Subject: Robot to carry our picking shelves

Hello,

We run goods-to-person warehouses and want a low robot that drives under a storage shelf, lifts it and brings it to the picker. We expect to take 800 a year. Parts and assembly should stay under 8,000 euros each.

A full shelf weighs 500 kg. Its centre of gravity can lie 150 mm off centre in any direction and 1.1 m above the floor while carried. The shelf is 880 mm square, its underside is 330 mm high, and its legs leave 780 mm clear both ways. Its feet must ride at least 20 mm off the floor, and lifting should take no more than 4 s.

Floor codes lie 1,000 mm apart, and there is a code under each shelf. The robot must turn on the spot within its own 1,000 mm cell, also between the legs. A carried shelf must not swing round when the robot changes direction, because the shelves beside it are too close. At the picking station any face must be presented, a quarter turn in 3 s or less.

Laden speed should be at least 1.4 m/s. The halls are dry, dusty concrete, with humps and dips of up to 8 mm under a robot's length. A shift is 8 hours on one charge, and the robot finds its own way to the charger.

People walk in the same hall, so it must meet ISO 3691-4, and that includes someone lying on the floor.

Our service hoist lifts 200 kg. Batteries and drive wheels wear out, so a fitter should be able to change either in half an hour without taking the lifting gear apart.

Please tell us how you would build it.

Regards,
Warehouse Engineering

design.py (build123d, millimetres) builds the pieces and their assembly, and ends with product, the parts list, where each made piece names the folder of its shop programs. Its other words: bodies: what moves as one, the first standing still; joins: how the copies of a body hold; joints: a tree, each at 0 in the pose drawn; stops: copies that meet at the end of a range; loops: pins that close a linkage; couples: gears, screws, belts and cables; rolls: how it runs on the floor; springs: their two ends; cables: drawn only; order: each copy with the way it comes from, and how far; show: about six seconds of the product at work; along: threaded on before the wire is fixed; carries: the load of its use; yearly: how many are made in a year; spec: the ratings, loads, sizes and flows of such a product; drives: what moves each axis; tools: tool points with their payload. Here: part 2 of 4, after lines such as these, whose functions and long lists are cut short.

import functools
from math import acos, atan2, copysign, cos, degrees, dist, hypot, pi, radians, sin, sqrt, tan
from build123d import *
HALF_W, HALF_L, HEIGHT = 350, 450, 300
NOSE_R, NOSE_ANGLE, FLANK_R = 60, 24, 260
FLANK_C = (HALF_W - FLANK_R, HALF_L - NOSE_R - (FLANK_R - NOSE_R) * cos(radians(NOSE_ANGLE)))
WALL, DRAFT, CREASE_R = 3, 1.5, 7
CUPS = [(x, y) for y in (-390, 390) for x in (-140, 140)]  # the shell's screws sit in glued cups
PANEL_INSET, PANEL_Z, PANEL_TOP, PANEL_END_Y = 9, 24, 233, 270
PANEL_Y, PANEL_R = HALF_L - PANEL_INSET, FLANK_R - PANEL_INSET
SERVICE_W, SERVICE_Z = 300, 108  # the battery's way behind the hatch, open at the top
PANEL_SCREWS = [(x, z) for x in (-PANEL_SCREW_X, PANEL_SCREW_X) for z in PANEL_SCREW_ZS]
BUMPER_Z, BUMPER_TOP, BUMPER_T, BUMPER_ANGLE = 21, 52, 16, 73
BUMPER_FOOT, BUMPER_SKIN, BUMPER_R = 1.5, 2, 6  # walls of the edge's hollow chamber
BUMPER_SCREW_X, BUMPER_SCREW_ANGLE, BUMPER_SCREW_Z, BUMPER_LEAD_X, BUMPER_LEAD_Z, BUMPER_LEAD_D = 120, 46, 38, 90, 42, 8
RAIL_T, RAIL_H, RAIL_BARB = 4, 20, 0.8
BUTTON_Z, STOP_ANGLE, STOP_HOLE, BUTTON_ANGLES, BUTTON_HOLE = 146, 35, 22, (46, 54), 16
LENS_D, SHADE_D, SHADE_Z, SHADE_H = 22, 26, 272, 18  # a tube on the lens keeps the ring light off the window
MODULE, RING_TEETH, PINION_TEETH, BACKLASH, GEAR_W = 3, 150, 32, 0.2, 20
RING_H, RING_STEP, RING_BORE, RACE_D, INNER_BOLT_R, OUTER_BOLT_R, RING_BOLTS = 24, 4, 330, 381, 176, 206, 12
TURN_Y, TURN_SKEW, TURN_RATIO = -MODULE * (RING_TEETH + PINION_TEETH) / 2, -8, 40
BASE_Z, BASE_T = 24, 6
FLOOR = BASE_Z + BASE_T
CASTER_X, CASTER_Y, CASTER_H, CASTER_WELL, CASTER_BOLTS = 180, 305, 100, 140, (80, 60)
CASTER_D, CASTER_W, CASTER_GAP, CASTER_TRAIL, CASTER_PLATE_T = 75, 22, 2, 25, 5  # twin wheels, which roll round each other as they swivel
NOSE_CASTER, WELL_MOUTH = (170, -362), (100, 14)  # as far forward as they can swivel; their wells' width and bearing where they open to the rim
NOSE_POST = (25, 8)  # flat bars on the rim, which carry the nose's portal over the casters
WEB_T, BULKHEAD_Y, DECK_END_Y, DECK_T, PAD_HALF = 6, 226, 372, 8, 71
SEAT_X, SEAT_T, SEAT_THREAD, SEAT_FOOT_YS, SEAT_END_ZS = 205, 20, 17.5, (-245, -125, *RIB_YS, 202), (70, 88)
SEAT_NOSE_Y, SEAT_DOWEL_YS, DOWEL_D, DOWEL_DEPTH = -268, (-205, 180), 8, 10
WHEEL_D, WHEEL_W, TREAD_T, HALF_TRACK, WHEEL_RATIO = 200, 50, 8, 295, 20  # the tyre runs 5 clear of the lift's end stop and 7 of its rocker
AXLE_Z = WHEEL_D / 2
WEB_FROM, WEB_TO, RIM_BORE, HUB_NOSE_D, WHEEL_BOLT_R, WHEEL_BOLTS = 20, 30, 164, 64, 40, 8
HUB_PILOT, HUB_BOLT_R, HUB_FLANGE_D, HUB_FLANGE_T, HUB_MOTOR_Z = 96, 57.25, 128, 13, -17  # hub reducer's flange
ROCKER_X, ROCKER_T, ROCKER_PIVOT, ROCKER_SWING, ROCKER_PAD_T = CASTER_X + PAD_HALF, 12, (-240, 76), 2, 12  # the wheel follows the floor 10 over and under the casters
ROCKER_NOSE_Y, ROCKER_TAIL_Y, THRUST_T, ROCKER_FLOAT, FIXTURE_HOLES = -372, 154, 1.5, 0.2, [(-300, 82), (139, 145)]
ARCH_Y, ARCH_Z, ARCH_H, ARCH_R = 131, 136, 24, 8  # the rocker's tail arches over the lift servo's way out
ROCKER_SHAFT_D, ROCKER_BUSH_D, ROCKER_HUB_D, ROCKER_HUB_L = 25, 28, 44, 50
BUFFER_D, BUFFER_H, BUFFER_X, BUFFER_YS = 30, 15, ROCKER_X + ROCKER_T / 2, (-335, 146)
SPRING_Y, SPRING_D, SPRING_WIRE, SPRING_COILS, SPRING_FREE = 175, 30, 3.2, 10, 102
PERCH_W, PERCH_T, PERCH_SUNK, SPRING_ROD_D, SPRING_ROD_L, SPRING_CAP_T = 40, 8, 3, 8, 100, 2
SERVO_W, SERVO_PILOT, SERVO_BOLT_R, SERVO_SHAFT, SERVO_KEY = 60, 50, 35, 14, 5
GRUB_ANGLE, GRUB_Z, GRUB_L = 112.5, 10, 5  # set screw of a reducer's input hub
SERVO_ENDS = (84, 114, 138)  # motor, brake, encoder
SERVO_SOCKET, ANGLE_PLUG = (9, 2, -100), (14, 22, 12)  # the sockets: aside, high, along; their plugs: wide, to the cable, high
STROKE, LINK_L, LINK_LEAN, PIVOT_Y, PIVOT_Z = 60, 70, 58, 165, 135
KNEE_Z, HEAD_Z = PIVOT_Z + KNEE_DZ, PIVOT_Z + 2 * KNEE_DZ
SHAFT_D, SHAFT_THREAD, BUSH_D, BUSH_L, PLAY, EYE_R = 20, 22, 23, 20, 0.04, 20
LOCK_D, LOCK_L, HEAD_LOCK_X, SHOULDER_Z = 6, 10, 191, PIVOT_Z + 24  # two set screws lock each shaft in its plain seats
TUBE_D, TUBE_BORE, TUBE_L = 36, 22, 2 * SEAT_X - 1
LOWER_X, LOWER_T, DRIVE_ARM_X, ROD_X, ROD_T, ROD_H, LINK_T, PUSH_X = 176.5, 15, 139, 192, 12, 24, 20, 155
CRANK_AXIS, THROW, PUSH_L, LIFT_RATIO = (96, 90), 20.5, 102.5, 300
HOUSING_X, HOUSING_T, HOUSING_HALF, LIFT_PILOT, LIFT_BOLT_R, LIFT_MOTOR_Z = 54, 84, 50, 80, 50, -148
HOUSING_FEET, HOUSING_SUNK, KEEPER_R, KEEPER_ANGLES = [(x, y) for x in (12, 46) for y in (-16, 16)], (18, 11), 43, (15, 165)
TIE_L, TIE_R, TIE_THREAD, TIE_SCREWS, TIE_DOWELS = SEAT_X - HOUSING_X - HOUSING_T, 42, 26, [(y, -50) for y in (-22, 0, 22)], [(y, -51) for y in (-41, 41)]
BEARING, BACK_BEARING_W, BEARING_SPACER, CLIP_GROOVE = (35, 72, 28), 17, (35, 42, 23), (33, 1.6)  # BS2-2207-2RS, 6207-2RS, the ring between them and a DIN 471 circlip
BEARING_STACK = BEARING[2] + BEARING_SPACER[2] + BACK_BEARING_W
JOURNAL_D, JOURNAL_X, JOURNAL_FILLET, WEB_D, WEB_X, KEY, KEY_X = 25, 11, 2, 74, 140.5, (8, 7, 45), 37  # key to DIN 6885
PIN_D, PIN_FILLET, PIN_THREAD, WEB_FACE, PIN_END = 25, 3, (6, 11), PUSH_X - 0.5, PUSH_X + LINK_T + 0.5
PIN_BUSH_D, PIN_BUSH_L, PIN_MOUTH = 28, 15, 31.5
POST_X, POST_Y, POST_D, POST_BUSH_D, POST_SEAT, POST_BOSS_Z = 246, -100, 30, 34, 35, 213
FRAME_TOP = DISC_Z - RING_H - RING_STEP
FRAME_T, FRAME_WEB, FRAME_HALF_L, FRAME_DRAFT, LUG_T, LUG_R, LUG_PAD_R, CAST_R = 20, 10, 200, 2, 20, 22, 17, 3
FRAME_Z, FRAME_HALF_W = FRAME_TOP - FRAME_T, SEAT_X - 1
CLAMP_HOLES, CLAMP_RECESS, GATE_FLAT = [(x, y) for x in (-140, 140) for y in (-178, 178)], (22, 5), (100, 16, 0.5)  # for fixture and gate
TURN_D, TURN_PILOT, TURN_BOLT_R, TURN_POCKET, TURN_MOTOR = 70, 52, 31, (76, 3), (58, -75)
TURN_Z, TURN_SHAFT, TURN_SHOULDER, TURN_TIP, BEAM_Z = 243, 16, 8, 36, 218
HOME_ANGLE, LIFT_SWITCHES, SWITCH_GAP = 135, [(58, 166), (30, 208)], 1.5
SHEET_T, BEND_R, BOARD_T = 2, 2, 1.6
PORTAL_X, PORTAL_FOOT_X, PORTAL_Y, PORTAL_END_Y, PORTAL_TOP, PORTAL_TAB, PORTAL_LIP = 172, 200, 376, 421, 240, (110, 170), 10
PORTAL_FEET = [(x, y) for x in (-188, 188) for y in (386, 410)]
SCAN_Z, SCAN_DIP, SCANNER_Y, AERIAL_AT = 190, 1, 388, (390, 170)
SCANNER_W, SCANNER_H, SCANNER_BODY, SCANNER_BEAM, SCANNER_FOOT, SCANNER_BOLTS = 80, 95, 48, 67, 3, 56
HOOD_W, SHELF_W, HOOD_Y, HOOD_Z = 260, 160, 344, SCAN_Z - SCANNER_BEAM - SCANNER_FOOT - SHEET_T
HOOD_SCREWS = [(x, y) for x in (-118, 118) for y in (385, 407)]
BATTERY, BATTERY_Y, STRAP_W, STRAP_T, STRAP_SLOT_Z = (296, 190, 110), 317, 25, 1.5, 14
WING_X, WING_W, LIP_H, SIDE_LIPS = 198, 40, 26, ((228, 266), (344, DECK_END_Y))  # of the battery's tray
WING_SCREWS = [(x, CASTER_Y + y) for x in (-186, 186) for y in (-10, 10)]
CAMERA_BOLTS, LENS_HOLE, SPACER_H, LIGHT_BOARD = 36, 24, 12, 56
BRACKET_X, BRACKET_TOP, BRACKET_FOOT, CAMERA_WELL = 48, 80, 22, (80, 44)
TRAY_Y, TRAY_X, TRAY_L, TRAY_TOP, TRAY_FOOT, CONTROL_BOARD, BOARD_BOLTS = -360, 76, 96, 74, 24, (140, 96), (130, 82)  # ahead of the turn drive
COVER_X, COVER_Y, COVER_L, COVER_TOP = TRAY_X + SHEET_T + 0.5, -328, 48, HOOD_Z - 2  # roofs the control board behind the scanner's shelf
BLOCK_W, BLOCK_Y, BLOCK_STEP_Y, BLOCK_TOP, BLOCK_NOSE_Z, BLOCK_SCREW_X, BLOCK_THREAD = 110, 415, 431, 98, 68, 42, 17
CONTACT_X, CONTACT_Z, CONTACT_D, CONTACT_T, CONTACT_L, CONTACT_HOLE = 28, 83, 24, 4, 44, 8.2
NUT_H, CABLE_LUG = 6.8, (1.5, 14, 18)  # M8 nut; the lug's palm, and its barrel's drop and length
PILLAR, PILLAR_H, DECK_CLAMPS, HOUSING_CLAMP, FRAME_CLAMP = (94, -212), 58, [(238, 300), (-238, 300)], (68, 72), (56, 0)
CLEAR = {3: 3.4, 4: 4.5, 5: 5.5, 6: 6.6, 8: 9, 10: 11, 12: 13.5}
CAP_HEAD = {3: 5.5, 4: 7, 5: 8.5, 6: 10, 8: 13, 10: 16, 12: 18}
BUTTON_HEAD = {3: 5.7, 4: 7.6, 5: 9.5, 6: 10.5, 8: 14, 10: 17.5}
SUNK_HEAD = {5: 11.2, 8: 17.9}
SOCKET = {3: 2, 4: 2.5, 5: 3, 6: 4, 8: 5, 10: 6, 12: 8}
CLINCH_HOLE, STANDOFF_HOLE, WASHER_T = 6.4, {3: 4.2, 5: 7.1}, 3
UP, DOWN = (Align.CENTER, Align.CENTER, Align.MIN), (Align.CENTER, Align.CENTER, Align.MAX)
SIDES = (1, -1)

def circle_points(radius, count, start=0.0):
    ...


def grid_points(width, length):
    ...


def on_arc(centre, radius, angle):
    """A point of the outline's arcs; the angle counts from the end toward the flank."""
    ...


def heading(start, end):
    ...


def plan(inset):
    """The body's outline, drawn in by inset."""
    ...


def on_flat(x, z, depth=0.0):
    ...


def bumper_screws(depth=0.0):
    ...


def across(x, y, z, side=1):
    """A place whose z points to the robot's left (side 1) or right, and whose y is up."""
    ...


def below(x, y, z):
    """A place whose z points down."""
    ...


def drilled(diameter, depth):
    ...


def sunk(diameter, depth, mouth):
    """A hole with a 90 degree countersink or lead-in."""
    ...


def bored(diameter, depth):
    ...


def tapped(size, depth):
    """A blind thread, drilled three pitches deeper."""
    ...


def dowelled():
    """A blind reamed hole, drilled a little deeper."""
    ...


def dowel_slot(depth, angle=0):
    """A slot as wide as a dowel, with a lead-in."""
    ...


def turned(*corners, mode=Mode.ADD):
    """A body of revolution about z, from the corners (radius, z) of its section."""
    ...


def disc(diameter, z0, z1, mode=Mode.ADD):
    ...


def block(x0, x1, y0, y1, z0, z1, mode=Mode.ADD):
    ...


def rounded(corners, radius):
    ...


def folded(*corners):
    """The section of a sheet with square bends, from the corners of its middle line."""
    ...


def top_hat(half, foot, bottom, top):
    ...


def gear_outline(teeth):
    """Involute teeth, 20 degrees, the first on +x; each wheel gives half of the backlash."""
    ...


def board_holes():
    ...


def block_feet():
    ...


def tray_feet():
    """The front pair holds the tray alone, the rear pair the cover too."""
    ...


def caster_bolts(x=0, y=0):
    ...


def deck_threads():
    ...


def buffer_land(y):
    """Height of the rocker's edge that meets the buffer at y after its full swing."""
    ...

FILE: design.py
def rocker_outline():
    """Sketched in the robot's y and z: the caster's nose, the pivot, a waist under the guide post, the wheel's boss and an arched tail for the spring's perch."""
    pivot, nose, tail = ROCKER_PIVOT[0], buffer_land(BUFFER_YS[0]), buffer_land(BUFFER_YS[1]) + PERCH_T
    with BuildSketch() as outline:
        add(rounded([(ROCKER_NOSE_Y + 14, nose), (pivot - 70, nose), (pivot - 25, 39), (36, 39), (68, tail), (ROCKER_TAIL_Y, tail), (ROCKER_TAIL_Y, ARCH_Z + ARCH_H), (0, ARCH_Z + ARCH_H),
                     (-40, 130), (-80, 81), (-120, 81), (pivot + 10, 112), (pivot - 35, 120), (ROCKER_NOSE_Y, 120), (ROCKER_NOSE_Y, 90)], 6))
        with Locations((0, AXLE_Z)):
            Circle(HUB_FLANGE_D / 2 + 4)
        add(rounded([(HUB_FLANGE_D / 2, 0), (ARCH_Y, 0), (ARCH_Y, ARCH_Z), (HUB_FLANGE_D / 2, ARCH_Z)], ARCH_R), mode=Mode.SUBTRACT)
        with Locations(ROCKER_PIVOT):
            Circle(ROCKER_HUB_D / 2 + 0.1, mode=Mode.SUBTRACT)
        with Locations(*FIXTURE_HOLES):
            Circle(CLEAR[8] / 2, mode=Mode.SUBTRACT)
    return outline.sketch


def make_rocker_plate():
    with BuildPart() as rocker:
        extrude(rocker_outline(), amount=ROCKER_T)
        with Locations((0, AXLE_Z, ROCKER_T), below(0, AXLE_Z, 0)):
            bored(HUB_PILOT, ROCKER_T)
        with Locations((0, AXLE_Z, ROCKER_T)):
            with Locations(*circle_points(HUB_BOLT_R, 4)):
                drilled(6, ROCKER_T)
    return rocker.part


def make_rocker_hub():
    with BuildPart() as hub:
        disc(ROCKER_HUB_D, 0, ROCKER_HUB_L)
        chamfer(hub.edges().filter_by(GeomType.CIRCLE), 1)
        with Locations((0, 0, ROCKER_HUB_L), below(0, 0, 0)):
            bored(ROCKER_BUSH_D, ROCKER_HUB_L)
    return hub.part


def make_caster_pad():
    """About the left caster's axis, widening to its root on the rocker; the right one is turned over."""
    root, nose = ROCKER_X - NOSE_CASTER[0], ROCKER_NOSE_Y - NOSE_CASTER[1]
    with BuildPart() as pad:
        with BuildSketch() as outline:
            Polygon((-53, -43), (53, -43), (root, nose + 4), (root, nose + 96), (20, nose + 96), (-53, 43), align=None)
            fillet([corner for corner in outline.vertices() if corner.X < root], 12)
            with Locations(*caster_bolts()):
                Circle(8 / 2, mode=Mode.SUBTRACT)
        extrude(amount=ROCKER_PAD_T)
    return pad.part


def make_spring_perch():
    """About the spring's axis: welded under the rocker's tail, it seats the spring and lands on the rear buffer."""
    length = SPRING_Y - BUFFER_YS[1] + (PERCH_W + BUFFER_D) / 2
    with BuildPart() as perch:
        with BuildSketch():
            with Locations((0, (PERCH_W - length) / 2)):
                RectangleRounded(PERCH_W, length, 8)
            Circle(SPRING_ROD_D / 2 + 2, mode=Mode.SUBTRACT)
        extrude(amount=PERCH_T)
        with Locations((0, 0, PERCH_T)):
            drilled(SPRING_D + 2, PERCH_SUNK)
    return perch.part


def spring_ends():
    return buffer_land(BUFFER_YS[1]) + PERCH_T - PERCH_SUNK, FLOOR + SPRING_ROD_L - SPRING_CAP_T


def make_rocker_spring():
    bottom, top = spring_ends()
    with BuildPart() as spring:
        disc(SPRING_D, 0, top - bottom)
        disc(SPRING_D - 2 * SPRING_WIRE, 0, top - bottom, Mode.SUBTRACT)
    return spring.part


def make_wheel_rim():
    outer, inner, nose = WHEEL_D / 2 - TREAD_T, RIM_BORE / 2, HUB_NOSE_D / 2
    with BuildPart() as rim:
        turned((nose + 0.5, WEB_FROM), (inner - 4, WEB_FROM), (inner, WEB_FROM - 4), (inner, 0), (outer, 0), (outer, WHEEL_W), (inner, WHEEL_W),
               (inner, WEB_TO + 4), (inner - 4, WEB_TO), (nose, WEB_TO), (nose, WEB_FROM + 0.5))
        with Locations(*[(x, y, WEB_TO) for x, y in circle_points(WHEEL_BOLT_R, WHEEL_BOLTS)]):
            drilled(CLEAR[5], WEB_TO)
    return rim.part


def make_tyre():
    outer, inner = WHEEL_D / 2, WHEEL_D / 2 - TREAD_T
    with BuildPart() as tyre:
        with BuildSketch(Plane.XZ):
            with BuildLine():
                Polyline((outer - 3, 0), (inner, 0), (inner, WHEEL_W), (outer - 3, WHEEL_W), (outer - 0.7, WHEEL_W - 3))
                ThreePointArc((outer - 0.7, WHEEL_W - 3), (outer, WHEEL_W / 2), (outer - 0.7, 3))
                Line((outer - 0.7, 3), (outer - 3, 0))
            make_face()
        revolve(axis=Axis.Z)
    return tyre.part


# ---------------------------------------------------------------- lift

def bushed_bar(length, thickness, waist):
    """A link with a bush seat in each eye, along +x from the first."""
    with BuildPart() as bar:
        with BuildSketch() as outline:
            with Locations((length / 2, 0)):
                if waist < 2 * EYE_R:
                    Rectangle(length, waist)
                else:
                    SlotCenterToCenter(length, waist)
            if waist < 2 * EYE_R:
                with Locations((0, 0), (length, 0)):
                    Circle(EYE_R)
                fillet([corner for corner in outline.vertices() if abs(abs(corner.Y) - waist / 2) < 0.01], 20)
        extrude(amount=thickness)
        with Locations((0, 0, thickness), (length, 0, thickness)):
            bored(BUSH_D, thickness)
    return bar.part


def make_upper_link():
    return bushed_bar(LINK_L, LINK_T, 2 * EYE_R)


def make_long_rod():
    return bushed_bar(2 * PIVOT_Y, ROD_T, ROD_H)


def make_push_rod():
    with BuildPart() as rod:
        add(bushed_bar(PUSH_L, LINK_T, ROD_H))
        with Locations((0, 0, LINK_T)):
            sunk(PIN_BUSH_D, LINK_T, PIN_MOUTH)
    return rod.part


def knee_lock(radius):
    """A place on the axis of the set screw in a lower link's eye."""
    return Location((LINK_L + radius, 0, LOWER_T / 2), (0, 90, 0))


def make_lower_link():
    root = TUBE_D / 2 + 10
    slope = acos((root - EYE_R) / LINK_L)
    with BuildPart() as link:
        with BuildSketch():
            with BuildLine():
                ends = [[(x + radius * cos(slope), side * radius * sin(slope)) for side in SIDES] for x, radius in ((0, root), (LINK_L, EYE_R))]
                ThreePointArc(ends[0][0], (-root, 0), ends[0][1])
                ThreePointArc(ends[1][0], (LINK_L + EYE_R, 0), ends[1][1])
                for start, end in zip(*ends):
                    Line(start, end)
            make_face()
            Circle(TUBE_D / 2 + 0.1, mode=Mode.SUBTRACT)
        extrude(amount=LOWER_T, dir=(0, 0, 1))
        with Locations((LINK_L, 0, LOWER_T)):
            bored(SHAFT_D, LOWER_T)
        with Locations(knee_lock(EYE_R)):
            drilled(LOCK_D, EYE_R)
    return link.part


def make_torque_tube():
    with BuildPart() as tube:
        disc(TUBE_D, -TUBE_L / 2, TUBE_L / 2)
        disc(TUBE_BORE, -TUBE_L / 2, TUBE_L / 2, Mode.SUBTRACT)
        with Locations((0, 0, TUBE_L / 2), below(0, 0, -TUBE_L / 2)):
            bored(BUSH_D, BUSH_L + 2)
    return tube.part


def crank_section():
    """Journal in the reducer, seat and shoulder of the bearings, web."""
    seat, shoulder = HOUSING_X + HOUSING_T - BEARING_STACK, HOUSING_X + HOUSING_T
    journal, neck = JOURNAL_D / 2 - 0.01, BEARING[0] / 2 + 0.01
    return [(0, JOURNAL_X), (journal - 1, JOURNAL_X), (journal, JOURNAL_X + 1), (journal, seat - 6), (neck - 1, seat - 6), (neck, seat - 5), (neck, shoulder),
            (21, shoulder), (21, WEB_X), (WEB_D / 2, WEB_X), (WEB_D / 2, WEB_FACE), (0, WEB_FACE)]


def make_crank():
    """Along the robot's x, to which its z is equal; the pin lies on +x."""
    with BuildPart() as crank:
        turned(*crank_section())
        fillet(crank.edges().filter_by(GeomType.CIRCLE).group_by(Axis.Z)[2].sort_by(SortBy.RADIUS)[0], JOURNAL_FILLET)
        seat = HOUSING_X + HOUSING_T - BEARING_STACK
        turned(*[(radius, seat - z) for radius, z in ((CLIP_GROOVE[0] / 2, 0), (WEB_D / 2, 0), (WEB_D / 2, CLIP_GROOVE[1]), (CLIP_GROOVE[0] / 2, CLIP_GROOVE[1]))], mode=Mode.SUBTRACT)
        with Locations((THROW, 0, 0)):
            disc(PIN_D - PLAY, WEB_FACE, PIN_END)
        fillet(crank.edges().filter_by(GeomType.CIRCLE).filter_by_position(Axis.Z, WEB_FACE - 0.1, WEB_FACE + 0.1).sort_by(SortBy.RADIUS)[0], PIN_FILLET)
        chamfer(crank.edges().group_by(Axis.Z)[-1], 0.5)
        with Locations((THROW, 0, PIN_END)):
            tapped(*PIN_THREAD)
        with BuildSketch(Plane.YZ.offset(JOURNAL_D / 2 - 4)):
            with Locations((0, KEY_X)):
                SlotOverall(KEY[2], KEY[0], rotation=90)
        extrude(amount=KEY[1], mode=Mode.SUBTRACT)
    return crank.part


def keeper_points():
    return [circle_points(KEEPER_R, 1, angle)[0] for angle in KEEPER_ANGLES]


def housing_clamp():
    return Location((HOUSING_CLAMP[1] - CRANK_AXIS[0], HOUSING_HALF, HOUSING_CLAMP[0] - HOUSING_X), (-90, 0, 0))


def housing_outline(stock=0.0):
    height = HOUSING_HALF + CRANK_AXIS[1] - FLOOR + stock
    with BuildSketch() as outline:
        with Locations((0, HOUSING_HALF - height / 2)):
            Rectangle(2 * HOUSING_HALF, height)
        fillet(outline.vertices().group_by(Axis.Y)[-1], 15)
    return outline.sketch


def make_crank_seat():
    """About the crank's axis: the reducer's pilot at z = 0, the bore for both bearings in the far face, the foot at -y."""
    foot = CRANK_AXIS[1] - FLOOR
    with BuildPart() as seat:
        extrude(housing_outline(), amount=HOUSING_T)
        with Locations(below(0, 0, 0)):
            bored(LIFT_PILOT, 5)
        with Locations((0, 0, HOUSING_T)):
            drilled(BEARING[1] - 8, HOUSING_T)
            bored(BEARING[1], BEARING_STACK)
            with Locations(*circle_points(LIFT_BOLT_R, 4, 45)):
                drilled(CLEAR[10], HOUSING_T)
                drilled(*HOUSING_SUNK)
            with Locations(*keeper_points()):
                tapped(5, 12)
            with Locations(*TIE_SCREWS):
                tapped(10, TIE_THREAD)
            with Locations(TIE_DOWELS[0]):
                dowelled()
            with Locations(TIE_DOWELS[1]):  # the slot lies across the push rod's force, so both dowels bear it
                add(dowel_slot(DOWEL_DEPTH + 0.5), mode=Mode.SUBTRACT)
        with Locations(housing_clamp()):
            tapped(4, 9)
        with Locations(*[Location((y, -foot, x), (90, 0, 0)) for x, y in HOUSING_FEET]):
            tapped(8, SEAT_THREAD)
    return seat.part


def tie_outline():
    with BuildSketch() as outline:
        Rectangle(2 * HOUSING_HALF, CRANK_AXIS[1] - FLOOR - 0.5, align=(Align.CENTER, Align.MAX))
        Circle(TIE_R, mode=Mode.SUBTRACT)
    return outline.sketch


def make_crank_tie():
    with BuildPart() as tie:
        extrude(tie_outline(), amount=TIE_L)
        with Locations((0, 0, TIE_L)):
            with Locations(*TIE_SCREWS):
                drilled(CLEAR[10], TIE_L)
        with Locations(*TIE_DOWELS):
            with Locations((0, 0, TIE_L), below(0, 0, 0)):
                bored(DOWEL_D, TIE_L)
    return tie.part


def frame_pads():
    """Round pads under the lift frame: place, diameter, height of the face and draft."""
    return [*[((side * POST_X, POST_Y), 50, POST_BOSS_Z, 4) for side in SIDES], ((0, TURN_Y), 84, TURN_Z, 10), ((0, 0), 66, FRAME_Z, 10),
            (circle_points(OUTER_BOLT_R, 1, HOME_ANGLE)[0], 22, FRAME_Z, 10)]


def ring_dowels():
    return circle_points(INNER_BOLT_R, 2, 180 / RING_BOLTS)


def frame_outline():
    side = [(49, TURN_Y - 49), (49, TURN_Y + 10), (80, -FRAME_HALF_L), (FRAME_HALF_W + 6, -FRAME_HALF_L), (FRAME_HALF_W + 6, POST_Y - 64), (POST_X + 33, POST_Y - 28),
            (POST_X + 33, POST_Y + 28), (FRAME_HALF_W + 6, POST_Y + 74), (FRAME_HALF_W + 6, FRAME_HALF_L)]
    with BuildSketch() as outline:
        add(rounded(side + [(-x, y) for x, y in side[::-1]], 20))
        with BuildSketch(mode=Mode.SUBTRACT) as windows:
            Circle(INNER_BOLT_R - 24)
            Rectangle(2 * INNER_BOLT_R, 78, mode=Mode.SUBTRACT)
            fillet(windows.vertices(), 15)
    return outline.sketch


def rib_section(left, right, bottom, draft):
    """A rib that hangs from the lift frame's web and runs into it with fillets."""
    web = FRAME_TOP - FRAME_WEB
    spread = (web - bottom) * tan(radians(draft))
    flank = [(0, bottom), (spread, web), (spread + CAST_R, web), (spread + CAST_R, web + 1)]
    with BuildSketch() as section:
        Polygon(*[(right + x, z) for x, z in flank], *[(left - x, z) for x, z in flank[::-1]], align=None)
        fillet(section.vertices().group_by(Axis.Y)[1].sort_by(Axis.X)[1:3], CAST_R)
    return section.sketch.face()


def frame_casting(stock=0.0):
    """The lift frame as cast: a web, a ring under the slewing bearing, two beams with lugs, pads and ribs; stock lies on the faces that are milled."""
    web, low, lean = FRAME_TOP - FRAME_WEB, HEAD_Z - LUG_R - 1, tan(radians(FRAME_DRAFT))
    with BuildPart() as frame:
        for height in (CLAMP_RECESS[1] + stock, CLAMP_RECESS[1] - FRAME_WEB):
            extrude(Pos(0, 0, FRAME_TOP - CLAMP_RECESS[1]) * frame_outline(), amount=height, taper=FRAME_DRAFT)
        with Locations(*[(x, y, FRAME_TOP - CLAMP_RECESS[1]) for x, y in CLAMP_HOLES]):
            Cone(CLAMP_RECESS[0] / 2, CLAMP_RECESS[0] / 2 + 1, FRAME_WEB, align=UP, mode=Mode.SUBTRACT)
        revolve(Plane.XZ * rib_section(INNER_BOLT_R - 12, INNER_BOLT_R + 12, FRAME_Z + 2, 20), Axis.Z)
        for place, diameter, face, draft in frame_pads():
            with BuildPart(mode=Mode.PRIVATE) as pad:
                with BuildSketch(Plane.XZ):
                    radius = diameter / 2 - stock * tan(radians(draft))
                    add(rib_section(-radius, radius, face - stock, draft))
                    split(bisect_by=Plane.YZ)
                revolve(axis=Axis.Z)
            add(Pos(place) * pad.part)
        with BuildSketch(Plane.XY.offset(web)):
            for side in SIDES:
                with Locations((side * (POST_X + INNER_BOLT_R - 16) / 2, POST_Y)):
                    Rectangle(POST_X - INNER_BOLT_R + 16, 36)
        extrude(amount=BEAM_Z + 3 - web, taper=10)
        with BuildSketch(Plane.XY.offset(web)):
            with Locations((0, (TURN_Y - INNER_BOLT_R) / 2)):
                Rectangle(36, -TURN_Y - INNER_BOLT_R)
        extrude(amount=TURN_Z + 1 - web, taper=10)
        with BuildPart(mode=Mode.PRIVATE) as beam:
            half = [(PIVOT_Y + LUG_R + 4, web + 1), (PIVOT_Y + LUG_R, HEAD_Z - LUG_R), (PIVOT_Y - LUG_R + 4, HEAD_Z - LUG_R), (PIVOT_Y - 55, BEAM_Z)]
            with BuildSketch(Plane.YZ.offset(FRAME_HALF_W - 2 * LUG_T)) as side_view:
                Polygon(*half, *[(-y, z) for y, z in half[::-1]], align=None)
                fillet([corner for corner in side_view.vertices() if max(corner.Y, corner.Z) < web and corner.Z < web], 16)
            extrude(amount=3 * LUG_T, dir=(1, 0, 0))
            extrude(Plane.XZ * rib_section(FRAME_HALF_W - LUG_T, FRAME_HALF_W - 5.5, low, FRAME_DRAFT), amount=FRAME_HALF_L, both=True, mode=Mode.INTERSECT)
            with BuildPart():  # pads that the upper links run against
                with BuildSketch(Plane.YZ.offset(FRAME_HALF_W - LUG_T / 2)):
                    with Locations(*[(end * PIVOT_Y, (HEAD_Z - LUG_PAD_R + web + 1) / 2) for end in SIDES]):
                        Trapezoid(2 * LUG_PAD_R + 4, web + 1 - HEAD_Z + LUG_PAD_R, 90 - FRAME_DRAFT, rotation=180)
                extrude(amount=LUG_T, dir=(1, 0, 0))
                split(bisect_by=Plane((FRAME_HALF_W + stock / 2, 0, low), z_dir=(-1, 0, lean * bool(stock))))
        for turn in (0, 180):
            add(Rot(0, 0, turn) * beam.part)
    return frame.part


def turn_bolts():
    return [(x, TURN_Y + y) for x, y in circle_points(TURN_BOLT_R, 4, 45 + TURN_SKEW)]


def head_locks(radius):
    """Places on the axes of the set screws under the lugs."""
    return [below(side * HEAD_LOCK_X, end * PIVOT_Y, HEAD_Z - radius) for end in SIDES for side in SIDES]


def make_lift_frame():
    with BuildPart() as frame:
        add(frame_casting())
        with BuildSketch(Plane.XY.offset(FRAME_TOP)):
            with Locations((0, FRAME_HALF_L + GATE_FLAT[1] / 2 - GATE_FLAT[2])):
                SlotCenterToCenter(*GATE_FLAT[:2])
        extrude(amount=-FRAME_WEB, mode=Mode.SUBTRACT)
        with Locations(*[across(side * FRAME_HALF_W, end * PIVOT_Y, HEAD_Z, side) for side in SIDES for end in SIDES]):
            bored(SHAFT_D, LUG_T + 4)
        with Locations(*head_locks(LUG_R)):
            drilled(LOCK_D, LUG_R)
        with Locations(*[below(side * POST_X, POST_Y, POST_BOSS_Z) for side in SIDES]):
            bored(POST_D, POST_SEAT)
            drilled(CLEAR[12], FRAME_TOP - POST_BOSS_Z)
        with Locations(below(0, TURN_Y, TURN_Z)):
            bored(TURN_PILOT, FRAME_T)
        with Locations((0, 0, FRAME_TOP)):
            drilled(LENS_HOLE, FRAME_T)
            with Locations(*grid_points(CAMERA_BOLTS, CAMERA_BOLTS)):
                drilled(CLEAR[3], FRAME_T)
            with Locations(*circle_points(INNER_BOLT_R, RING_BOLTS), *circle_points(OUTER_BOLT_R, 1, HOME_ANGLE)):
                drilled(8, FRAME_T)
            with Locations((0, TURN_Y)):
                drilled(*TURN_POCKET)
            with Locations(ring_dowels()[0]):
                dowelled()
            with Locations(ring_dowels()[1]):
                add(dowel_slot(DOWEL_DEPTH + 0.5, heading(*ring_dowels())), mode=Mode.SUBTRACT)
            with Locations(*CLAMP_HOLES):
                drilled(CLEAR[6], FRAME_T)
            with Locations(*turn_bolts()):
                drilled(CLEAR[5], FRAME_T)
            with Locations(FRAME_CLAMP):
                drilled(4, FRAME_T)
    return frame.part


# ---------------------------------------------------------------- brackets and charging contacts

def portal(face):
    """A sheet arch over the +y end, which carries the shell; its tabs lie against y = face and take clinch nuts."""
    half = SHEET_T / 2
    with BuildPart() as arch:
        extrude(Plane.XZ.offset(-PORTAL_Y) * top_hat(PORTAL_X, PORTAL_FOOT_X - PORTAL_X, FLOOR, PORTAL_TOP), amount=PORTAL_END_Y - PORTAL_Y, dir=(0, 1, 0))
        for side in SIDES:
            tab = folded((side * (PORTAL_X - half), PORTAL_END_Y), (side * (PORTAL_X - half), face - half), (side * SERVICE_W / 2, face - half))
            extrude(Pos(0, 0, PORTAL_TAB[0]) * tab, amount=PORTAL_TAB[1] - PORTAL_TAB[0], dir=(0, 0, 1))
        edge = PORTAL_END_Y + BEND_R + half
        lip = folded((PORTAL_END_Y - 1, PORTAL_TOP - half), (edge, PORTAL_TOP - half), (edge, PORTAL_TOP - PORTAL_LIP))
        extrude(Plane.YZ * lip, amount=PORTAL_X - 8, both=True)
        with Locations(*[on_flat(x, z, PANEL_Y - face) for x, z in PANEL_SCREWS]):
            drilled(CLINCH_HOLE, SHEET_T)
        with Locations(*[(x, y, PORTAL_TOP) for x, y in CUPS if y > 0]):
            drilled(STANDOFF_HOLE[5], SHEET_T)
    return arch.part


def make_portal():
    """Stands on the base plate at the tail, and holds the rear panel and the hatch."""
    with BuildPart() as arch:
        add(portal(PANEL_Y - WALL))
        with Locations(*[(x, y, FLOOR + SHEET_T) for x, y in PORTAL_FEET]):
            drilled(CLEAR[5], SHEET_T)
    return arch.part


def make_nose_portal():
    """Hangs on the nose posts, its legs cut back over the casters; it lifts out with the scanner and the aerial, and bares the control board."""
    with BuildPart() as arch:
        add(portal(PANEL_Y - WALL - NOSE_POST[1]))
        with BuildSketch(Plane.YZ):
            Polygon((PORTAL_Y, 0), (HALF_L, 0), (HALF_L, PORTAL_TAB[0]), (PORTAL_END_Y - 6, PORTAL_TAB[0]), (PORTAL_Y, PORTAL_TAB[1]), align=None)
        extrude(amount=HALF_W, both=True, mode=Mode.SUBTRACT)
        with Locations(*[(x, y, PORTAL_TOP) for x, y in HOOD_SCREWS]):
            drilled(CLEAR[5], SHEET_T)
        with Locations(across(-PORTAL_X, *AERIAL_AT, -1)):
            drilled(8.4, SHEET_T)
    return arch.part


def scanner_bolts():
    return grid_points(SCANNER_BOLTS, SCANNER_BOLTS)


def make_scanner_hood():
    """Hangs under the portal: its back closes the slot, and its shelf carries the scanner and roofs the control board."""
    half, top, middle = SHEET_T / 2, PORTAL_TOP - SHEET_T, (HOOD_Z + PORTAL_TOP) / 2
    with BuildPart() as cover:
        for z, end, width in ((top - half, PORTAL_END_Y - 5, HOOD_W), (HOOD_Z + half, SCANNER_Y + SCANNER_W / 2, SHELF_W)):
            extrude(Plane.YZ * folded((end, z), (HOOD_Y + half, z), (HOOD_Y + half, middle)), amount=width / 2, both=True)
        block(2 * SHEET_T - PORTAL_X, PORTAL_X - 2 * SHEET_T, HOOD_Y, HOOD_Y + SHEET_T, HOOD_Z + 12, top - 8)
        with Locations(*[(x, y, top) for x, y in HOOD_SCREWS]):
            drilled(CLINCH_HOLE, SHEET_T)
        with Locations(*[(x, SCANNER_Y + y, HOOD_Z + SHEET_T) for x, y in scanner_bolts()]):
            drilled(CLEAR[5], SHEET_T)
    return cover.part


def make_battery_tray():
    """Open to the tail: a lip stops the battery, four guide it, and the strap runs from the lip to a tongue."""
    front, rear, half, flat = BATTERY_Y - BATTERY[1] / 2, BATTERY_Y + BATTERY[1] / 2, SHEET_T / 2, BATTERY[0] / 2 - 1
    with BuildPart() as tray:
        block(-flat, flat, front, DECK_END_Y, 0, SHEET_T)
        block(-WING_X, WING_X, CASTER_Y - WING_W / 2, CASTER_Y + WING_W / 2, 0, SHEET_T)
        block(-30, 30, DECK_END_Y, rear + 16, 0, SHEET_T)
        extrude(Plane.YZ * folded((front + 1, half), (front - BEND_R - half, half), (front - BEND_R - half, LIP_H)), amount=flat - 8, both=True)
        for side in SIDES:
            lip = folded((side * (flat - 1), half), (side * (flat + BEND_R + half), half), (side * (flat + BEND_R + half), LIP_H))
            for y0, y1 in SIDE_LIPS:
                extrude(Plane.XZ.offset(-y0) * lip, amount=y1 - y0, dir=(0, 1, 0))
        for place in (Pos(0, rear + STRAP_T / 2, 0), Location((0, front, STRAP_SLOT_Z), (90, 0, 0))):
            with BuildSketch(Plane(place)):
                SlotOverall(STRAP_W + 4, 3)
            extrude(amount=BEND_R + SHEET_T, mode=Mode.SUBTRACT)
        with Locations(*[(x, y, SHEET_T) for x, y in WING_SCREWS]):
            drilled(CLEAR[6], SHEET_T)
        with Locations(*[(x, y, SHEET_T) for x, y in deck_threads()[8] if abs(x) < flat]):  # for the tips of the casters' screws
            drilled(CLEAR[8], SHEET_T)
    return tray.part


def make_board_tray():
    with BuildPart() as tray:
        extrude(Plane.XZ * top_hat(TRAY_X, TRAY_FOOT, FLOOR, TRAY_TOP), amount=TRAY_L / 2, both=True)
        with Locations(*[(x, y - TRAY_Y, FLOOR + SHEET_T) for x, y in tray_feet()]):
            drilled(CLEAR[4], SHEET_T)
        with Locations(*[(x, y, TRAY_TOP) for x, y in board_holes()]):
            drilled(STANDOFF_HOLE[3], SHEET_T)
    return tray.part

def make_board_cover():
    """Stands on the tray's feet, under their rear screws, and keeps drips and the pinion's grease off the control board."""
    with BuildPart() as cover:
        extrude(Plane.XZ * top_hat(COVER_X, TRAY_X + TRAY_FOOT - COVER_X, FLOOR + SHEET_T, COVER_TOP), amount=COVER_L / 2, both=True)
        with Locations(*[(x, y - COVER_Y, FLOOR + 2 * SHEET_T) for x, y in tray_feet()[2:]]):
            drilled(CLEAR[4], SHEET_T)
    return cover.part


def make_camera_bracket():
    with BuildPart() as bracket:
        extrude(Plane.XZ * top_hat(BRACKET_X, BRACKET_FOOT, FLOOR, BRACKET_TOP), amount=24, both=True)
        with Locations(*[(side * (BRACKET_X + BRACKET_FOOT / 2), 0, FLOOR + SHEET_T) for side in SIDES]):
            drilled(CLEAR[4], SHEET_T)
        with Locations((0, 0, BRACKET_TOP)):
            drilled(LENS_HOLE, SHEET_T)
            with Locations(*grid_points(CAMERA_BOLTS, CAMERA_BOLTS)):
                drilled(CLEAR[3], SHEET_T)
    return bracket.part


def make_contact_block():
    with BuildPart() as holder:
        block(-BLOCK_W / 2, BLOCK_W / 2, BLOCK_Y, BLOCK_STEP_Y, FLOOR, BLOCK_TOP)
        block(-BLOCK_W / 2, BLOCK_W / 2, BLOCK_STEP_Y, PANEL_Y, BLOCK_NOSE_Z, BLOCK_TOP)
        with Locations(*[on_flat(side * CONTACT_X, CONTACT_Z) for side in SIDES]):
            drilled(CONTACT_HOLE, PANEL_Y - BLOCK_Y)
        with Locations(*[below(x, y, FLOOR) for x, y in block_feet()]):
            tapped(5, BLOCK_THREAD)
    return holder.part


def make_charging_contact():
    """A copper head on an M8 stud, which takes the cable's lug between two nuts."""
    with BuildPart() as contact:
        turned((0, -CONTACT_L), (3.2, -CONTACT_L), (4, 0.8 - CONTACT_L), (4, 0), (CONTACT_D / 2, 0), (CONTACT_D / 2, CONTACT_T - 1), (CONTACT_D / 2 - 1, CONTACT_T), (0, CONTACT_T))
    return contact.part


# ---------------------------------------------------------------- bought: fasteners and bushes

def hexagon(across_flats, z0, z1, mode=Mode.ADD):
    with BuildSketch(Plane.XY.offset(z0)) as outline:
        RegularPolygon(across_flats / 2, 6, major_radius=False)
    extrude(outline.sketch, amount=z1 - z0, mode=mode)


@functools.cache
def make_screw(name):
    """A screw by its standard's name, such as ISO4762 M5x16."""
    standard, sizes = name.split(" M")
    size, length = map(int, sizes.split("x"))
    r, lead = size / 2, min(0.12 * size, 0.6)
    shank = [(0, -length), (r - lead, -length), (r, lead - length)]
    with BuildPart() as screw:
        if standard == "ISO4762":
            head, top = CAP_HEAD[size] / 2, size
            turned(*shank, (r, 0), (head, 0), (head, 0.9 * top), (head - 0.1 * top, top), (0, top))
        elif standard == "ISO7380":
            head, top = BUTTON_HEAD[size] / 2, 0.55 * size
            turned(*shank, (r, 0), (head, 0), (head, 0.15 * top), (0.9 * head, 0.42 * top), (0.7 * head, 0.74 * top), (0.42 * head, top), (0, top))
        else:
            head, top = 1.12 * size, 0
            turned(*shank, (r, r - head), (head, 0), (0, 0))
        key = SOCKET[size] * (1.25 if standard == "ISO4762" else 1)
        hexagon(key, top - 0.4 * size, top, Mode.SUBTRACT)
    return screw.part


def make_tapping_screw():
    with BuildPart() as screw:
        turned((0, -9.5), (0.3, -9.5), (1.45, -7.2), (1.45, 0), (2.75, 0), (2.75, 1.4), (1.8, 2.4), (0, 2.4))
        for width, length in ((3, 0.7), (0.7, 3)):
            block(-width / 2, width / 2, -length / 2, length / 2, 1.2, 2.4, Mode.SUBTRACT)
    return screw.part


def make_ring(bore, outside, length):
    """A washer, bush, window or clinch standoff."""
    with BuildPart() as ring:
        disc(outside, 0, length)
        if bore:
            disc(bore, 0, length, Mode.SUBTRACT)
    return ring.part


def make_bush(bore, outside, length):
    """Steel-backed and PTFE-lined, to ISO 3547."""
    with BuildPart() as bush:
        disc(outside + 0.05, 0, length)
        chamfer(bush.edges().filter_by(GeomType.CIRCLE), 0.5)
        disc(bore, 0, length, Mode.SUBTRACT)
    return bush.part


def make_nut(thread, across_flats, height):
    with BuildPart() as nut:
        hexagon(across_flats, 0, height)
        disc(thread, 0, height, Mode.SUBTRACT)
    return nut.part


def make_clinch_nut():
    with BuildPart() as nut:
        turned((2.5, -0.9), (CLINCH_HOLE / 2, -0.9), (CLINCH_HOLE / 2, 0), (4.35, 0), (4.35, 2), (2.5, 2))
    return nut.part


def make_key():
    with BuildPart() as key:
        with BuildSketch():
            SlotOverall(KEY[2], KEY[0], rotation=90)
        extrude(amount=KEY[1])
    return key.part


def make_circlip():
    bore = CLIP_GROOVE[0] / 2
    with BuildPart() as clip:
        with BuildSketch():
            with Locations((0.8, 0)):
                Circle(bore + 3.1)
            with Locations(*[(-bore - 2.4, side * 4.6) for side in SIDES]):
                Circle(3)
                Circle(1.25, mode=Mode.SUBTRACT)
            Circle(bore, mode=Mode.SUBTRACT)
            with Locations((-bore, 0)):
                Rectangle(bore, 3, mode=Mode.SUBTRACT)
        extrude(amount=-1.5)
    return clip.part


def make_buffer():
    with BuildPart() as buffer:
        disc(BUFFER_D, 0, BUFFER_H)
        disc(6, -BASE_T, 0)
    return buffer.part


def make_dowel(length):
    with BuildPart() as dowel:
        disc(DOWEL_D, 0, length)
        chamfer(dowel.edges().filter_by(GeomType.CIRCLE), 0.8)
    return dowel.part


def make_flanged_ring(bore, outside, length, flange, thickness):
    """A compression limiter or a spring's cap: the flange lies under z = 0."""
    with BuildPart() as ring:
        turned((bore / 2, -thickness), (flange / 2, -thickness), (flange / 2, 0), (outside / 2, 0), (outside / 2, length), (bore / 2, length))
    return ring.part


def make_spring_rod():
    """A shoulder screw to ISO 7379, standing on its shoulder."""
    with BuildPart() as rod:
        disc(6, -9.5, 0)
        disc(SPRING_ROD_D, 0, SPRING_ROD_L)
        disc(13, SPRING_ROD_L, SPRING_ROD_L + 5.5)
        hexagon(4, SPRING_ROD_L + 2, SPRING_ROD_L + 5.5, Mode.SUBTRACT)
    return rod.part


def make_bearing_ring(outer, width):
    bore, outside, _ = BEARING
    with BuildPart() as ring:
        if outer:
            turned((29, 0), (outside / 2 - 1, 0), (outside / 2, 1), (outside / 2, width - 1), (outside / 2 - 1, width), (29, width), (29, width - 4), (32, width - 6), (32, 6), (29, 4))
        else:
            turned((bore / 2, 1), (bore / 2 + 1, 0), (23, 0), (23, 4), (28.8, 4.1), (31.97, 6.05), (31.97, width - 6.05), (28.8, width - 4.1), (23, width - 4), (23, width),
                   (bore / 2 + 1, width), (bore / 2, width - 1))
    return ring.part


# ---------------------------------------------------------------- bought: servos, reducers, slewing ring, casters

def servo_section(z0, z1, corner):
    """The servo's square body, its corners open for the flange screws."""
    with BuildSketch(Plane.XY.offset(z0)) as section:
        RectangleRounded(SERVO_W, SERVO_W, 5)
        if corner:
            with Locations(*grid_points(SERVO_W, SERVO_W)):
                RectangleRounded(2 * corner, 2 * corner, 5, mode=Mode.SUBTRACT)
    extrude(section.sketch, amount=z1 - z0)


def make_servo_stator():
    with BuildPart() as stator:
        servo_section(-8, 0, 0)
        servo_section(-SERVO_ENDS[0], -8, 10.5)
        disc(SERVO_PILOT - 0.04, 0, 3)
        disc(SERVO_SHAFT + 0.06, -SERVO_ENDS[0], 3, Mode.SUBTRACT)
        disc(33, -72, -16, Mode.SUBTRACT)
        with Locations(*circle_points(SERVO_BOLT_R, 4, 45)):
            drilled(CLEAR[5], 8)
    return stator.part


def servo_sockets():
    """Faces of the sockets for power and brake, and for the encoder; their y points away from the flange."""
    aside, high, along_servo = SERVO_SOCKET
    return [Location((side * aside, SERVO_W / 2 + high, along_servo), (-90, 0, 0)) for side in SIDES]


def make_angle_plug():
    """Keyed, on a socket's face; the cable leaves along +y."""
    width, reach, height = ANGLE_PLUG
    with BuildPart() as body:
        block(-width / 2, width / 2, -width / 2, reach, 0, height)
        fillet(body.edges().filter_by(Axis.Y), 2)
        Box(8 - PLAY, 6 - PLAY, 5, align=UP, mode=Mode.SUBTRACT)
    return body.part


def make_servo_brake():
    with BuildPart() as brake:
        servo_section(-SERVO_ENDS[1], -SERVO_ENDS[0], 10.5)
        disc(SERVO_SHAFT + 2, -SERVO_ENDS[1], -SERVO_ENDS[0], Mode.SUBTRACT)
        disc(42, -97, -90, Mode.SUBTRACT)
        with Locations(*servo_sockets()):
            Cylinder(6, SERVO_SOCKET[1], align=DOWN)
            Box(8, 6, 5, align=UP)
    return brake.part


def make_servo_encoder():
    with BuildPart() as encoder:
        servo_section(-SERVO_ENDS[2], -SERVO_ENDS[1], 10.5)
        disc(38, 4 - SERVO_ENDS[2], -SERVO_ENDS[1], Mode.SUBTRACT)
    return encoder.part


def keyed_end(z0, z1, shaft=SERVO_SHAFT):
    """A 5 mm key to DIN 6885, at +x."""
    block(0, shaft / 2 + 2, -SERVO_KEY / 2, SERVO_KEY / 2, z0, z1)


def make_servo_rotor():
    with BuildPart() as rotor:
        disc(SERVO_SHAFT, -128, 30)
        disc(32, -71.8, -16.2)  # magnets
        disc(40, -96, -91)  # brake disc
        disc(32, -126, -124)  # code disc
        keyed_end(8, 28)
    return rotor.part


def on_grub(radius):
    """A place on the axis of an input hub's set screw, from the servo's flange."""
    return Rot(0, 0, GRUB_ANGLE) * Location((radius, 0, GRUB_Z), (0, 90, 0))


def make_set_screw(size, length):
    with BuildPart() as screw:
        turned((0, -length), (0.35 * size, -length), (size / 2, 0.15 * size - length), (size / 2, 0), (0, 0))
        hexagon(size / 2, -2, 0, Mode.SUBTRACT)
    return screw.part


def make_reducer_input():
    """Keyed hub and sun wheel, from the servo's flange."""
    with BuildPart() as hub:
        disc(25, 5, 37)
        disc(12, 37, 45)
        disc(SERVO_SHAFT, 5, 31, Mode.SUBTRACT)
        block(0, SERVO_SHAFT / 2 + 2.3, -SERVO_KEY / 2, SERVO_KEY / 2, 5, 31, Mode.SUBTRACT)
        with Locations(on_grub(12.5)):
            drilled(5, 8)
    return hub.part


def servo_socket(place):
    """A reducer's face for the servo, whose shaft points to +z of this place."""
    with Locations(place * Rot(180, 0, 0)):
        drilled(SERVO_PILOT, 3.5)
        drilled(26, 38)
        drilled(14, 45.5)
        with Locations(*circle_points(SERVO_BOLT_R, 4, 45)):
            drilled(5, 11)
    with Locations(place * on_grub(70)):
        drilled(6, 60)


HUB_SERVO, LIFT_SERVO = Pos(0, 0, HUB_MOTOR_Z), Pos(0, 0, LIFT_MOTOR_Z)
TURN_SERVO = Location(Plane((TURN_MOTOR[0], 0, TURN_MOTOR[1]), x_dir=(0, 0, -1), z_dir=(-1, 0, 0)))
HUB_TOP, HUB_FACE = ROCKER_T + HUB_FLANGE_T, HALF_TRACK - WHEEL_W / 2 + WEB_FROM - ROCKER_X


def make_hub_reducer():
    """From the rocker's inner face; the flange lies on the outer one."""
    with BuildPart() as housing:
        pilot = HUB_PILOT / 2 - 0.015
        turned((0, HUB_MOTOR_Z), (pilot - 4, HUB_MOTOR_Z), (pilot - 4, -4), (pilot, 0), (pilot, ROCKER_T), (HUB_FLANGE_D / 2, ROCKER_T), (HUB_FLANGE_D / 2, HUB_TOP), (0, HUB_TOP))
        disc(70, 2, HUB_TOP, Mode.SUBTRACT)
        disc(78, 14, 21, Mode.SUBTRACT)  # race of the output bearing
        servo_socket(HUB_SERVO)
        with Locations(*[(x, y, HUB_TOP) for x, y in circle_points(HUB_BOLT_R, 4)]):
            drilled(6.5, HUB_FLANGE_T)
    return housing.part


def make_hub_output():
    with BuildPart() as output:
        turned((13.5, 3), (34.96, 3), (34.96, 14.1), (38.96, 14.1), (38.96, 20.9), (34.96, 20.9), (34.96, HUB_TOP + 1), (47, HUB_TOP + 1), (47, HUB_FACE),
               (HUB_NOSE_D / 2 - 0.02, HUB_FACE), (HUB_NOSE_D / 2 - 0.02, HUB_FACE + 12), (HUB_NOSE_D / 2 - 2, HUB_FACE + 14), (0, HUB_FACE + 14), (0, 29), (13.5, 29))
        with Locations(*[(x, y, HUB_FACE) for x, y in circle_points(WHEEL_BOLT_R, WHEEL_BOLTS)]):
            drilled(5, 12)
    return output.part


def make_lift_reducer():
    with BuildPart() as housing:
        disc(115, -130, 0)
        chamfer(housing.edges().group_by(Axis.Z)[0], 12)
        disc(LIFT_PILOT - 0.03, 0, 4)
        servo_section(LIFT_MOTOR_Z, -130, 0)
        disc(45, -40, 4, Mode.SUBTRACT)
        disc(88, -110.7, -40, Mode.SUBTRACT)
        servo_socket(LIFT_SERVO)
        with Locations(*circle_points(LIFT_BOLT_R, 4, 45)):
            drilled(10, 20)
    return housing.part


def make_lift_output():
    """Planet carrier with a keyed hollow shaft."""
    with BuildPart() as output:
        disc(44.94, -41, 8)
        disc(86, -110.5, -40.2)
        disc(13, -110.5, -102, Mode.SUBTRACT)
        disc(JOURNAL_D, JOURNAL_X - HOUSING_X - 2, 8, Mode.SUBTRACT)
        block(0, JOURNAL_D / 2 + 3.3, -KEY[0] / 2, KEY[0] / 2, JOURNAL_X - HOUSING_X - 2, 8, Mode.SUBTRACT)
    return output.part


def make_turn_reducer():
    with BuildPart() as housing:
        disc(TURN_D, TURN_MOTOR[1] - 35, 0)
        disc(TURN_PILOT - 0.03, 0, 3)
        with BuildSketch(Plane(TURN_SERVO)):
            RectangleRounded(SERVO_W, SERVO_W, 5)
        extrude(amount=16)
        with Locations(TURN_SERVO):
            Cylinder(25, TURN_MOTOR[0], align=UP)
        disc(25, -12, 3, Mode.SUBTRACT)
        disc(42, -44, -12, Mode.SUBTRACT)
        disc(25, TURN_MOTOR[1] - 16, -44, Mode.SUBTRACT)
        servo_socket(TURN_SERVO)
        with Locations(*circle_points(TURN_BOLT_R, 4, 45)):
            drilled(5, 14)
    return housing.part


def make_turn_output():
    with BuildPart() as output:
        disc(24, TURN_MOTOR[1] - 15, 0)
        disc(TURN_SHAFT - 0.02, 0, TURN_TIP)
        disc(24.94, -13, TURN_SHOULDER)
        disc(41, -43.8, -12.2)
        keyed_end(TURN_SHOULDER + 1, TURN_TIP - 2, TURN_SHAFT)
        with Locations((0, 0, TURN_TIP)):
            drilled(5, 14)
    return output.part


def ball_race(play):
    """The crossed groove that holds the slewing ring's balls."""
    r, z = RACE_D / 2, (RING_H + RING_STEP) / 2
    return [(r - play, z - 6 + play), (r + 6 - play, z), (r - play, z + 6 - play), (r - 6, z)]


def make_slewing_inner():
    with BuildPart() as ring:
        turned((RING_BORE / 2, 0), (RACE_D / 2 - 0.5, 0), (RACE_D / 2 - 0.5, RING_H), (RING_BORE / 2, RING_H))
        turned(*ball_race(0.05))
        with Locations(*[(x, y, RING_H) for x, y in circle_points(INNER_BOLT_R, RING_BOLTS)]):
            drilled(CLEAR[8], RING_H)
            drilled(14, 9)
        with Locations(*[below(x, y, 0) for x, y in ring_dowels()]):
            bored(DOWEL_D, RING_H)
    return ring.part


def make_slewing_outer():
    with BuildPart() as ring:
        extrude(Pos(0, 0, RING_STEP) * gear_outline(RING_TEETH), amount=GEAR_W)
        disc(2 * OUTER_BOLT_R + 24, RING_STEP + GEAR_W, RING_STEP + RING_H)
        disc(RACE_D + 1, 0, RING_STEP + RING_H, Mode.SUBTRACT)
        turned(*ball_race(0), mode=Mode.SUBTRACT)
        with Locations(*[(x, y, RING_STEP + RING_H) for x, y in circle_points(OUTER_BOLT_R, RING_BOLTS)]):
            drilled(8, 16)
        with Locations(below(*circle_points(OUTER_BOLT_R, 1, HOME_ANGLE)[0], RING_STEP)):  # mark for the home switch
            drilled(16, 6)
    return ring.part


def make_caster_plate():
    """Top plate, upper race and kingpin, hanging from z = 0."""
    with BuildPart() as plate:
        with BuildSketch():
            RectangleRounded(CASTER_BOLTS[0] + 20, CASTER_BOLTS[1] + 20, 9)
            with Locations(*caster_bolts()):
                Circle(CLEAR[8] / 2, mode=Mode.SUBTRACT)
        extrude(amount=-CASTER_PLATE_T)
        disc(66, -11, -CASTER_PLATE_T)
        disc(15.94, -18, -11)
        disc(30, -22, -17.1)
    return plate.part


def make_caster_fork():
    axle, cheek = CASTER_D / 2 - CASTER_H, CASTER_W + CASTER_GAP / 2 + 0.5
    with BuildPart() as fork:
        disc(66, -17, -11.05)
        disc(16, -17, -11, Mode.SUBTRACT)
        for x in (cheek, -cheek - 4):
            with BuildSketch(Plane.YZ.offset(x)):
                Polygon((-21, -16), (21, -16), (CASTER_TRAIL + 12, axle + 4), (CASTER_TRAIL - 11, axle - 6), align=None)
                with Locations((CASTER_TRAIL, axle)):
                    Circle(13)
            extrude(amount=4, dir=(1, 0, 0))
        with Locations(across(0, CASTER_TRAIL, axle)):
            Cylinder(5.97, 2 * cheek + 14)
            Cylinder(9, CASTER_GAP - 0.5)
    return fork.part


def make_caster_wheel():
    with BuildPart() as wheel:
        disc(CASTER_D, -CASTER_W / 2, CASTER_W / 2)
        fillet(wheel.edges().filter_by(GeomType.CIRCLE), 4)
        disc(12, -CASTER_W / 2, CASTER_W / 2, Mode.SUBTRACT)
    return wheel.part


# ---------------------------------------------------------------- bought: electrics

def bumper_band(inner, outer, z0, z1, radius=0, angle=BUMPER_ANGLE):
    """A band round the +y end, from inner to outer off the panel."""
    ends = [on_arc(FLANK_C, reach, angle) for reach in (FLANK_R - 40, FLANK_R + 40)]
    with BuildPart() as band:
        extrude(Pos(0, 0, z0) * plan(PANEL_INSET - outer), amount=z1 - z0)
        if radius:
            fillet(band.edges().group_by(Axis.Z)[0] + band.edges().group_by(Axis.Z)[-1], radius)
        extrude(plan(PANEL_INSET - inner), amount=HEIGHT, mode=Mode.SUBTRACT)
        with BuildSketch():
            Polygon(*ends, (ends[1][0], HALF_L + 40), (-ends[1][0], HALF_L + 40), *[(-x, y) for x, y in ends[::-1]], align=None)
        extrude(amount=HEIGHT, mode=Mode.INTERSECT)
    return band.part


def rail_profile():
    middle, half = (BUMPER_Z + BUMPER_TOP) / 2, RAIL_H / 2
    with BuildPart() as rail:
        add(bumper_band(0, RAIL_T / 2, middle - half + RAIL_BARB, middle + half - RAIL_BARB))
        add(bumper_band(RAIL_T / 2, RAIL_T, middle - half, middle + half))
    return rail.part


def make_edge_rail():
    """Screwed on first, with flush heads; the safety edge clips over its barbs."""
    with BuildPart() as rail:
        add(rail_profile())
        with Locations(*bumper_screws(-RAIL_T)):
            sunk(CLEAR[5], RAIL_T + 1, SUNK_HEAD[5])
        with Locations(on_flat(BUMPER_LEAD_X, BUMPER_LEAD_Z, -RAIL_T)):
            drilled(5, RAIL_T)
    return rail.part


def make_safety_edge():
    """Hollow rubber bumper, plugged at its ends, with an unbroken contact strip in its nose."""
    with BuildPart() as edge:
        add(bumper_band(0, BUMPER_T, BUMPER_Z, BUMPER_TOP, BUMPER_R))
        chamber = bumper_band(RAIL_T + BUMPER_FOOT, BUMPER_T - BUMPER_SKIN, BUMPER_Z + BUMPER_SKIN, BUMPER_TOP - BUMPER_SKIN, BUMPER_R - BUMPER_SKIN, BUMPER_ANGLE - 1)
        add(chamber, mode=Mode.SUBTRACT)
        add(rail_profile(), mode=Mode.SUBTRACT)
    return edge.part


def make_stop_button():
    with BuildPart() as button:
        turned((0, -46), (10, -46), (10, -16), (STOP_HOLE / 2, -16), (STOP_HOLE / 2, 0), (14.5, 0), (14.5, 5), (9, 6), (9, 9), (17, 10), (17, 14), (14, 17), (8, 18.5), (0, 19))
    return button.part


def make_push_button():
    with BuildPart() as button:
        turned((0, -28), (7, -28), (7, -14), (BUTTON_HOLE / 2, -14), (BUTTON_HOLE / 2, 0), (9.5, 0), (9.5, 1), (8.5, 2), (6.5, 2), (6.5, 1), (6, 1), (6, 3), (0, 3))
    return button.part


def make_proximity_switch():
    """M8 x 1, sensing along +z from its face at z = 0."""
    with BuildPart() as switch:
        disc(8, -32, 0)
    return switch.part


def make_scanner():
    """Looks along +y from its levelling foot, which stands on z = 0; the foot is drawn as set"""
    base, radius = Location((0, 0, SCANNER_FOOT), (-SCAN_DIP, 0, 0)), SCANNER_W / 2 - 2
    with BuildPart() as scanner:
        with BuildSketch():
            RectangleRounded(SCANNER_W - 6, SCANNER_W - 6, 5)
        extrude(amount=2 * SCANNER_FOOT)
        with BuildSketch(Plane(base)):
            RectangleRounded(SCANNER_W, SCANNER_W, 8)
        extrude(amount=SCANNER_BODY)
        with BuildPart(mode=Mode.PRIVATE) as head:
            turned((0, SCANNER_BODY - 1), (radius - 7, SCANNER_BODY - 1), (radius - 1, SCANNER_H - 10), (radius, SCANNER_H - 10), (radius, SCANNER_H), (0, SCANNER_H))
        add(base * head.part)
        with Locations(*[below(x, y, 0) for x, y in scanner_bolts()]):
            drilled(5, 10)
    return scanner.part


def make_aerial():
    with BuildPart() as aerial:
        turned((0, -50), (4, -50), (5.5, -8), (7, -8), (7, 0), (4, 0), (4, 9), (0, 9))
    return aerial.part


def make_camera():
    """Looks along +z, through the plate that its flange lies against."""
    with BuildPart() as camera:
        with BuildSketch():
            RectangleRounded(CAMERA_BOLTS + 8, CAMERA_BOLTS + 8, 4)
            with Locations(*grid_points(CAMERA_BOLTS, CAMERA_BOLTS)):
                Circle(CLEAR[3] / 2, mode=Mode.SUBTRACT)
        extrude(amount=-3)
        block(-14.5, 14.5, -14.5, 14.5, -33, -3)
        disc(12, -35, -33)
        block(-4, 4, -3, 3, -40, -35)
        turned((0, 0), (LENS_D / 2, 0), (LENS_D / 2, 38), (8, 38), (6, 36), (0, 37))
    return camera.part


def make_battery():
    width, length, height = BATTERY
    with BuildPart() as battery:
        Box(width, length, height, align=UP)
        fillet(battery.edges(), 4)
        for side in SIDES:  # keyed plugs: power and data on the left, charging on the right
            block(side * 76, side * 136, length / 2, length / 2 + 19, 24, 46)
        with Locations(Location((-106, length / 2, 78), (-90, 0, 0))):  # isolator
            Cylinder(22, 6, align=UP)
            Box(10, 40, 18, align=UP)
        block(-60, 60, length / 2, length / 2 + 26, 76, 88)  # handle
        block(-50, 50, length / 2, length / 2 + 20, 76, 88, Mode.SUBTRACT)
    return battery.part


def make_battery_strap():
    """Sketched in the robot's y, with z from the tray's underside: from a sewn stop before the tray's lip, over the battery, to one under the tongue; the buckle faces the hatch."""
    front, rear, top = BATTERY_Y - BATTERY[1] / 2, BATTERY_Y + BATTERY[1] / 2, SHEET_T + BATTERY[2]
    lip = front - BEND_R - SHEET_T
    with BuildPart() as strap:
        with BuildSketch(Plane.YZ):
            with Locations((BATTERY_Y, top / 2)):
                RectangleRounded(BATTERY[1] + 2 * STRAP_T, top + 2 * STRAP_T, 4 + STRAP_T)
                RectangleRounded(BATTERY[1], top, 4, mode=Mode.SUBTRACT)
            with Locations((BATTERY_Y, 0)):
                Rectangle(2 * BATTERY[1], 2 * STRAP_SLOT_Z, mode=Mode.SUBTRACT)
        extrude(amount=STRAP_W / 2, both=True)
        for y0, y1, z0, z1 in ((lip, front, STRAP_SLOT_Z - STRAP_T / 2, STRAP_SLOT_Z + STRAP_T / 2), (lip - 4, lip, STRAP_SLOT_Z - 5, STRAP_SLOT_Z + 5),
                               (rear, rear + STRAP_T, 0, STRAP_SLOT_Z), (rear - 5, rear + 6, -4, 0)):
            block(-STRAP_W / 2, STRAP_W / 2, y0, y1, z0, z1)
        block(-STRAP_W / 2 - 4, STRAP_W / 2 + 4, rear, rear + 12, 25, 65)
    return strap.part


def make_cable_lug():
    """Its palm on z = 0, its barrel bent up along z."""
    palm, drop, length = CABLE_LUG
    with BuildPart() as lug:
        disc(15, 0, palm)
        block(-4, 4, 0, drop, 0, palm)
        disc(8.4, 0, palm, Mode.SUBTRACT)
        with Locations((0, drop, 0)):
            Cylinder(4, length, align=UP)
    return lug.part


def make_cable_clamp():
    """Cables run along y, over the screw and through the loop."""
    with BuildPart() as clamp:
        block(-11, 11, -6, 16, 0, 3)
        with BuildSketch(Plane.XZ.offset(-16)):
            with Locations((0, 11.5)):
                RectangleRounded(22, 21, 4)
                RectangleRounded(18, 17, 2, mode=Mode.SUBTRACT)
        extrude(amount=8)
        disc(CLEAR[4], 0, 3, Mode.SUBTRACT)
    return clamp.part


def make_pillar(size, height):
    with BuildPart() as pillar:
        hexagon(CAP_HEAD[size], 0, height)
        disc(size, -BASE_T, 0)
        disc(size, height - 2 * size, height, Mode.SUBTRACT)
    return pillar.part
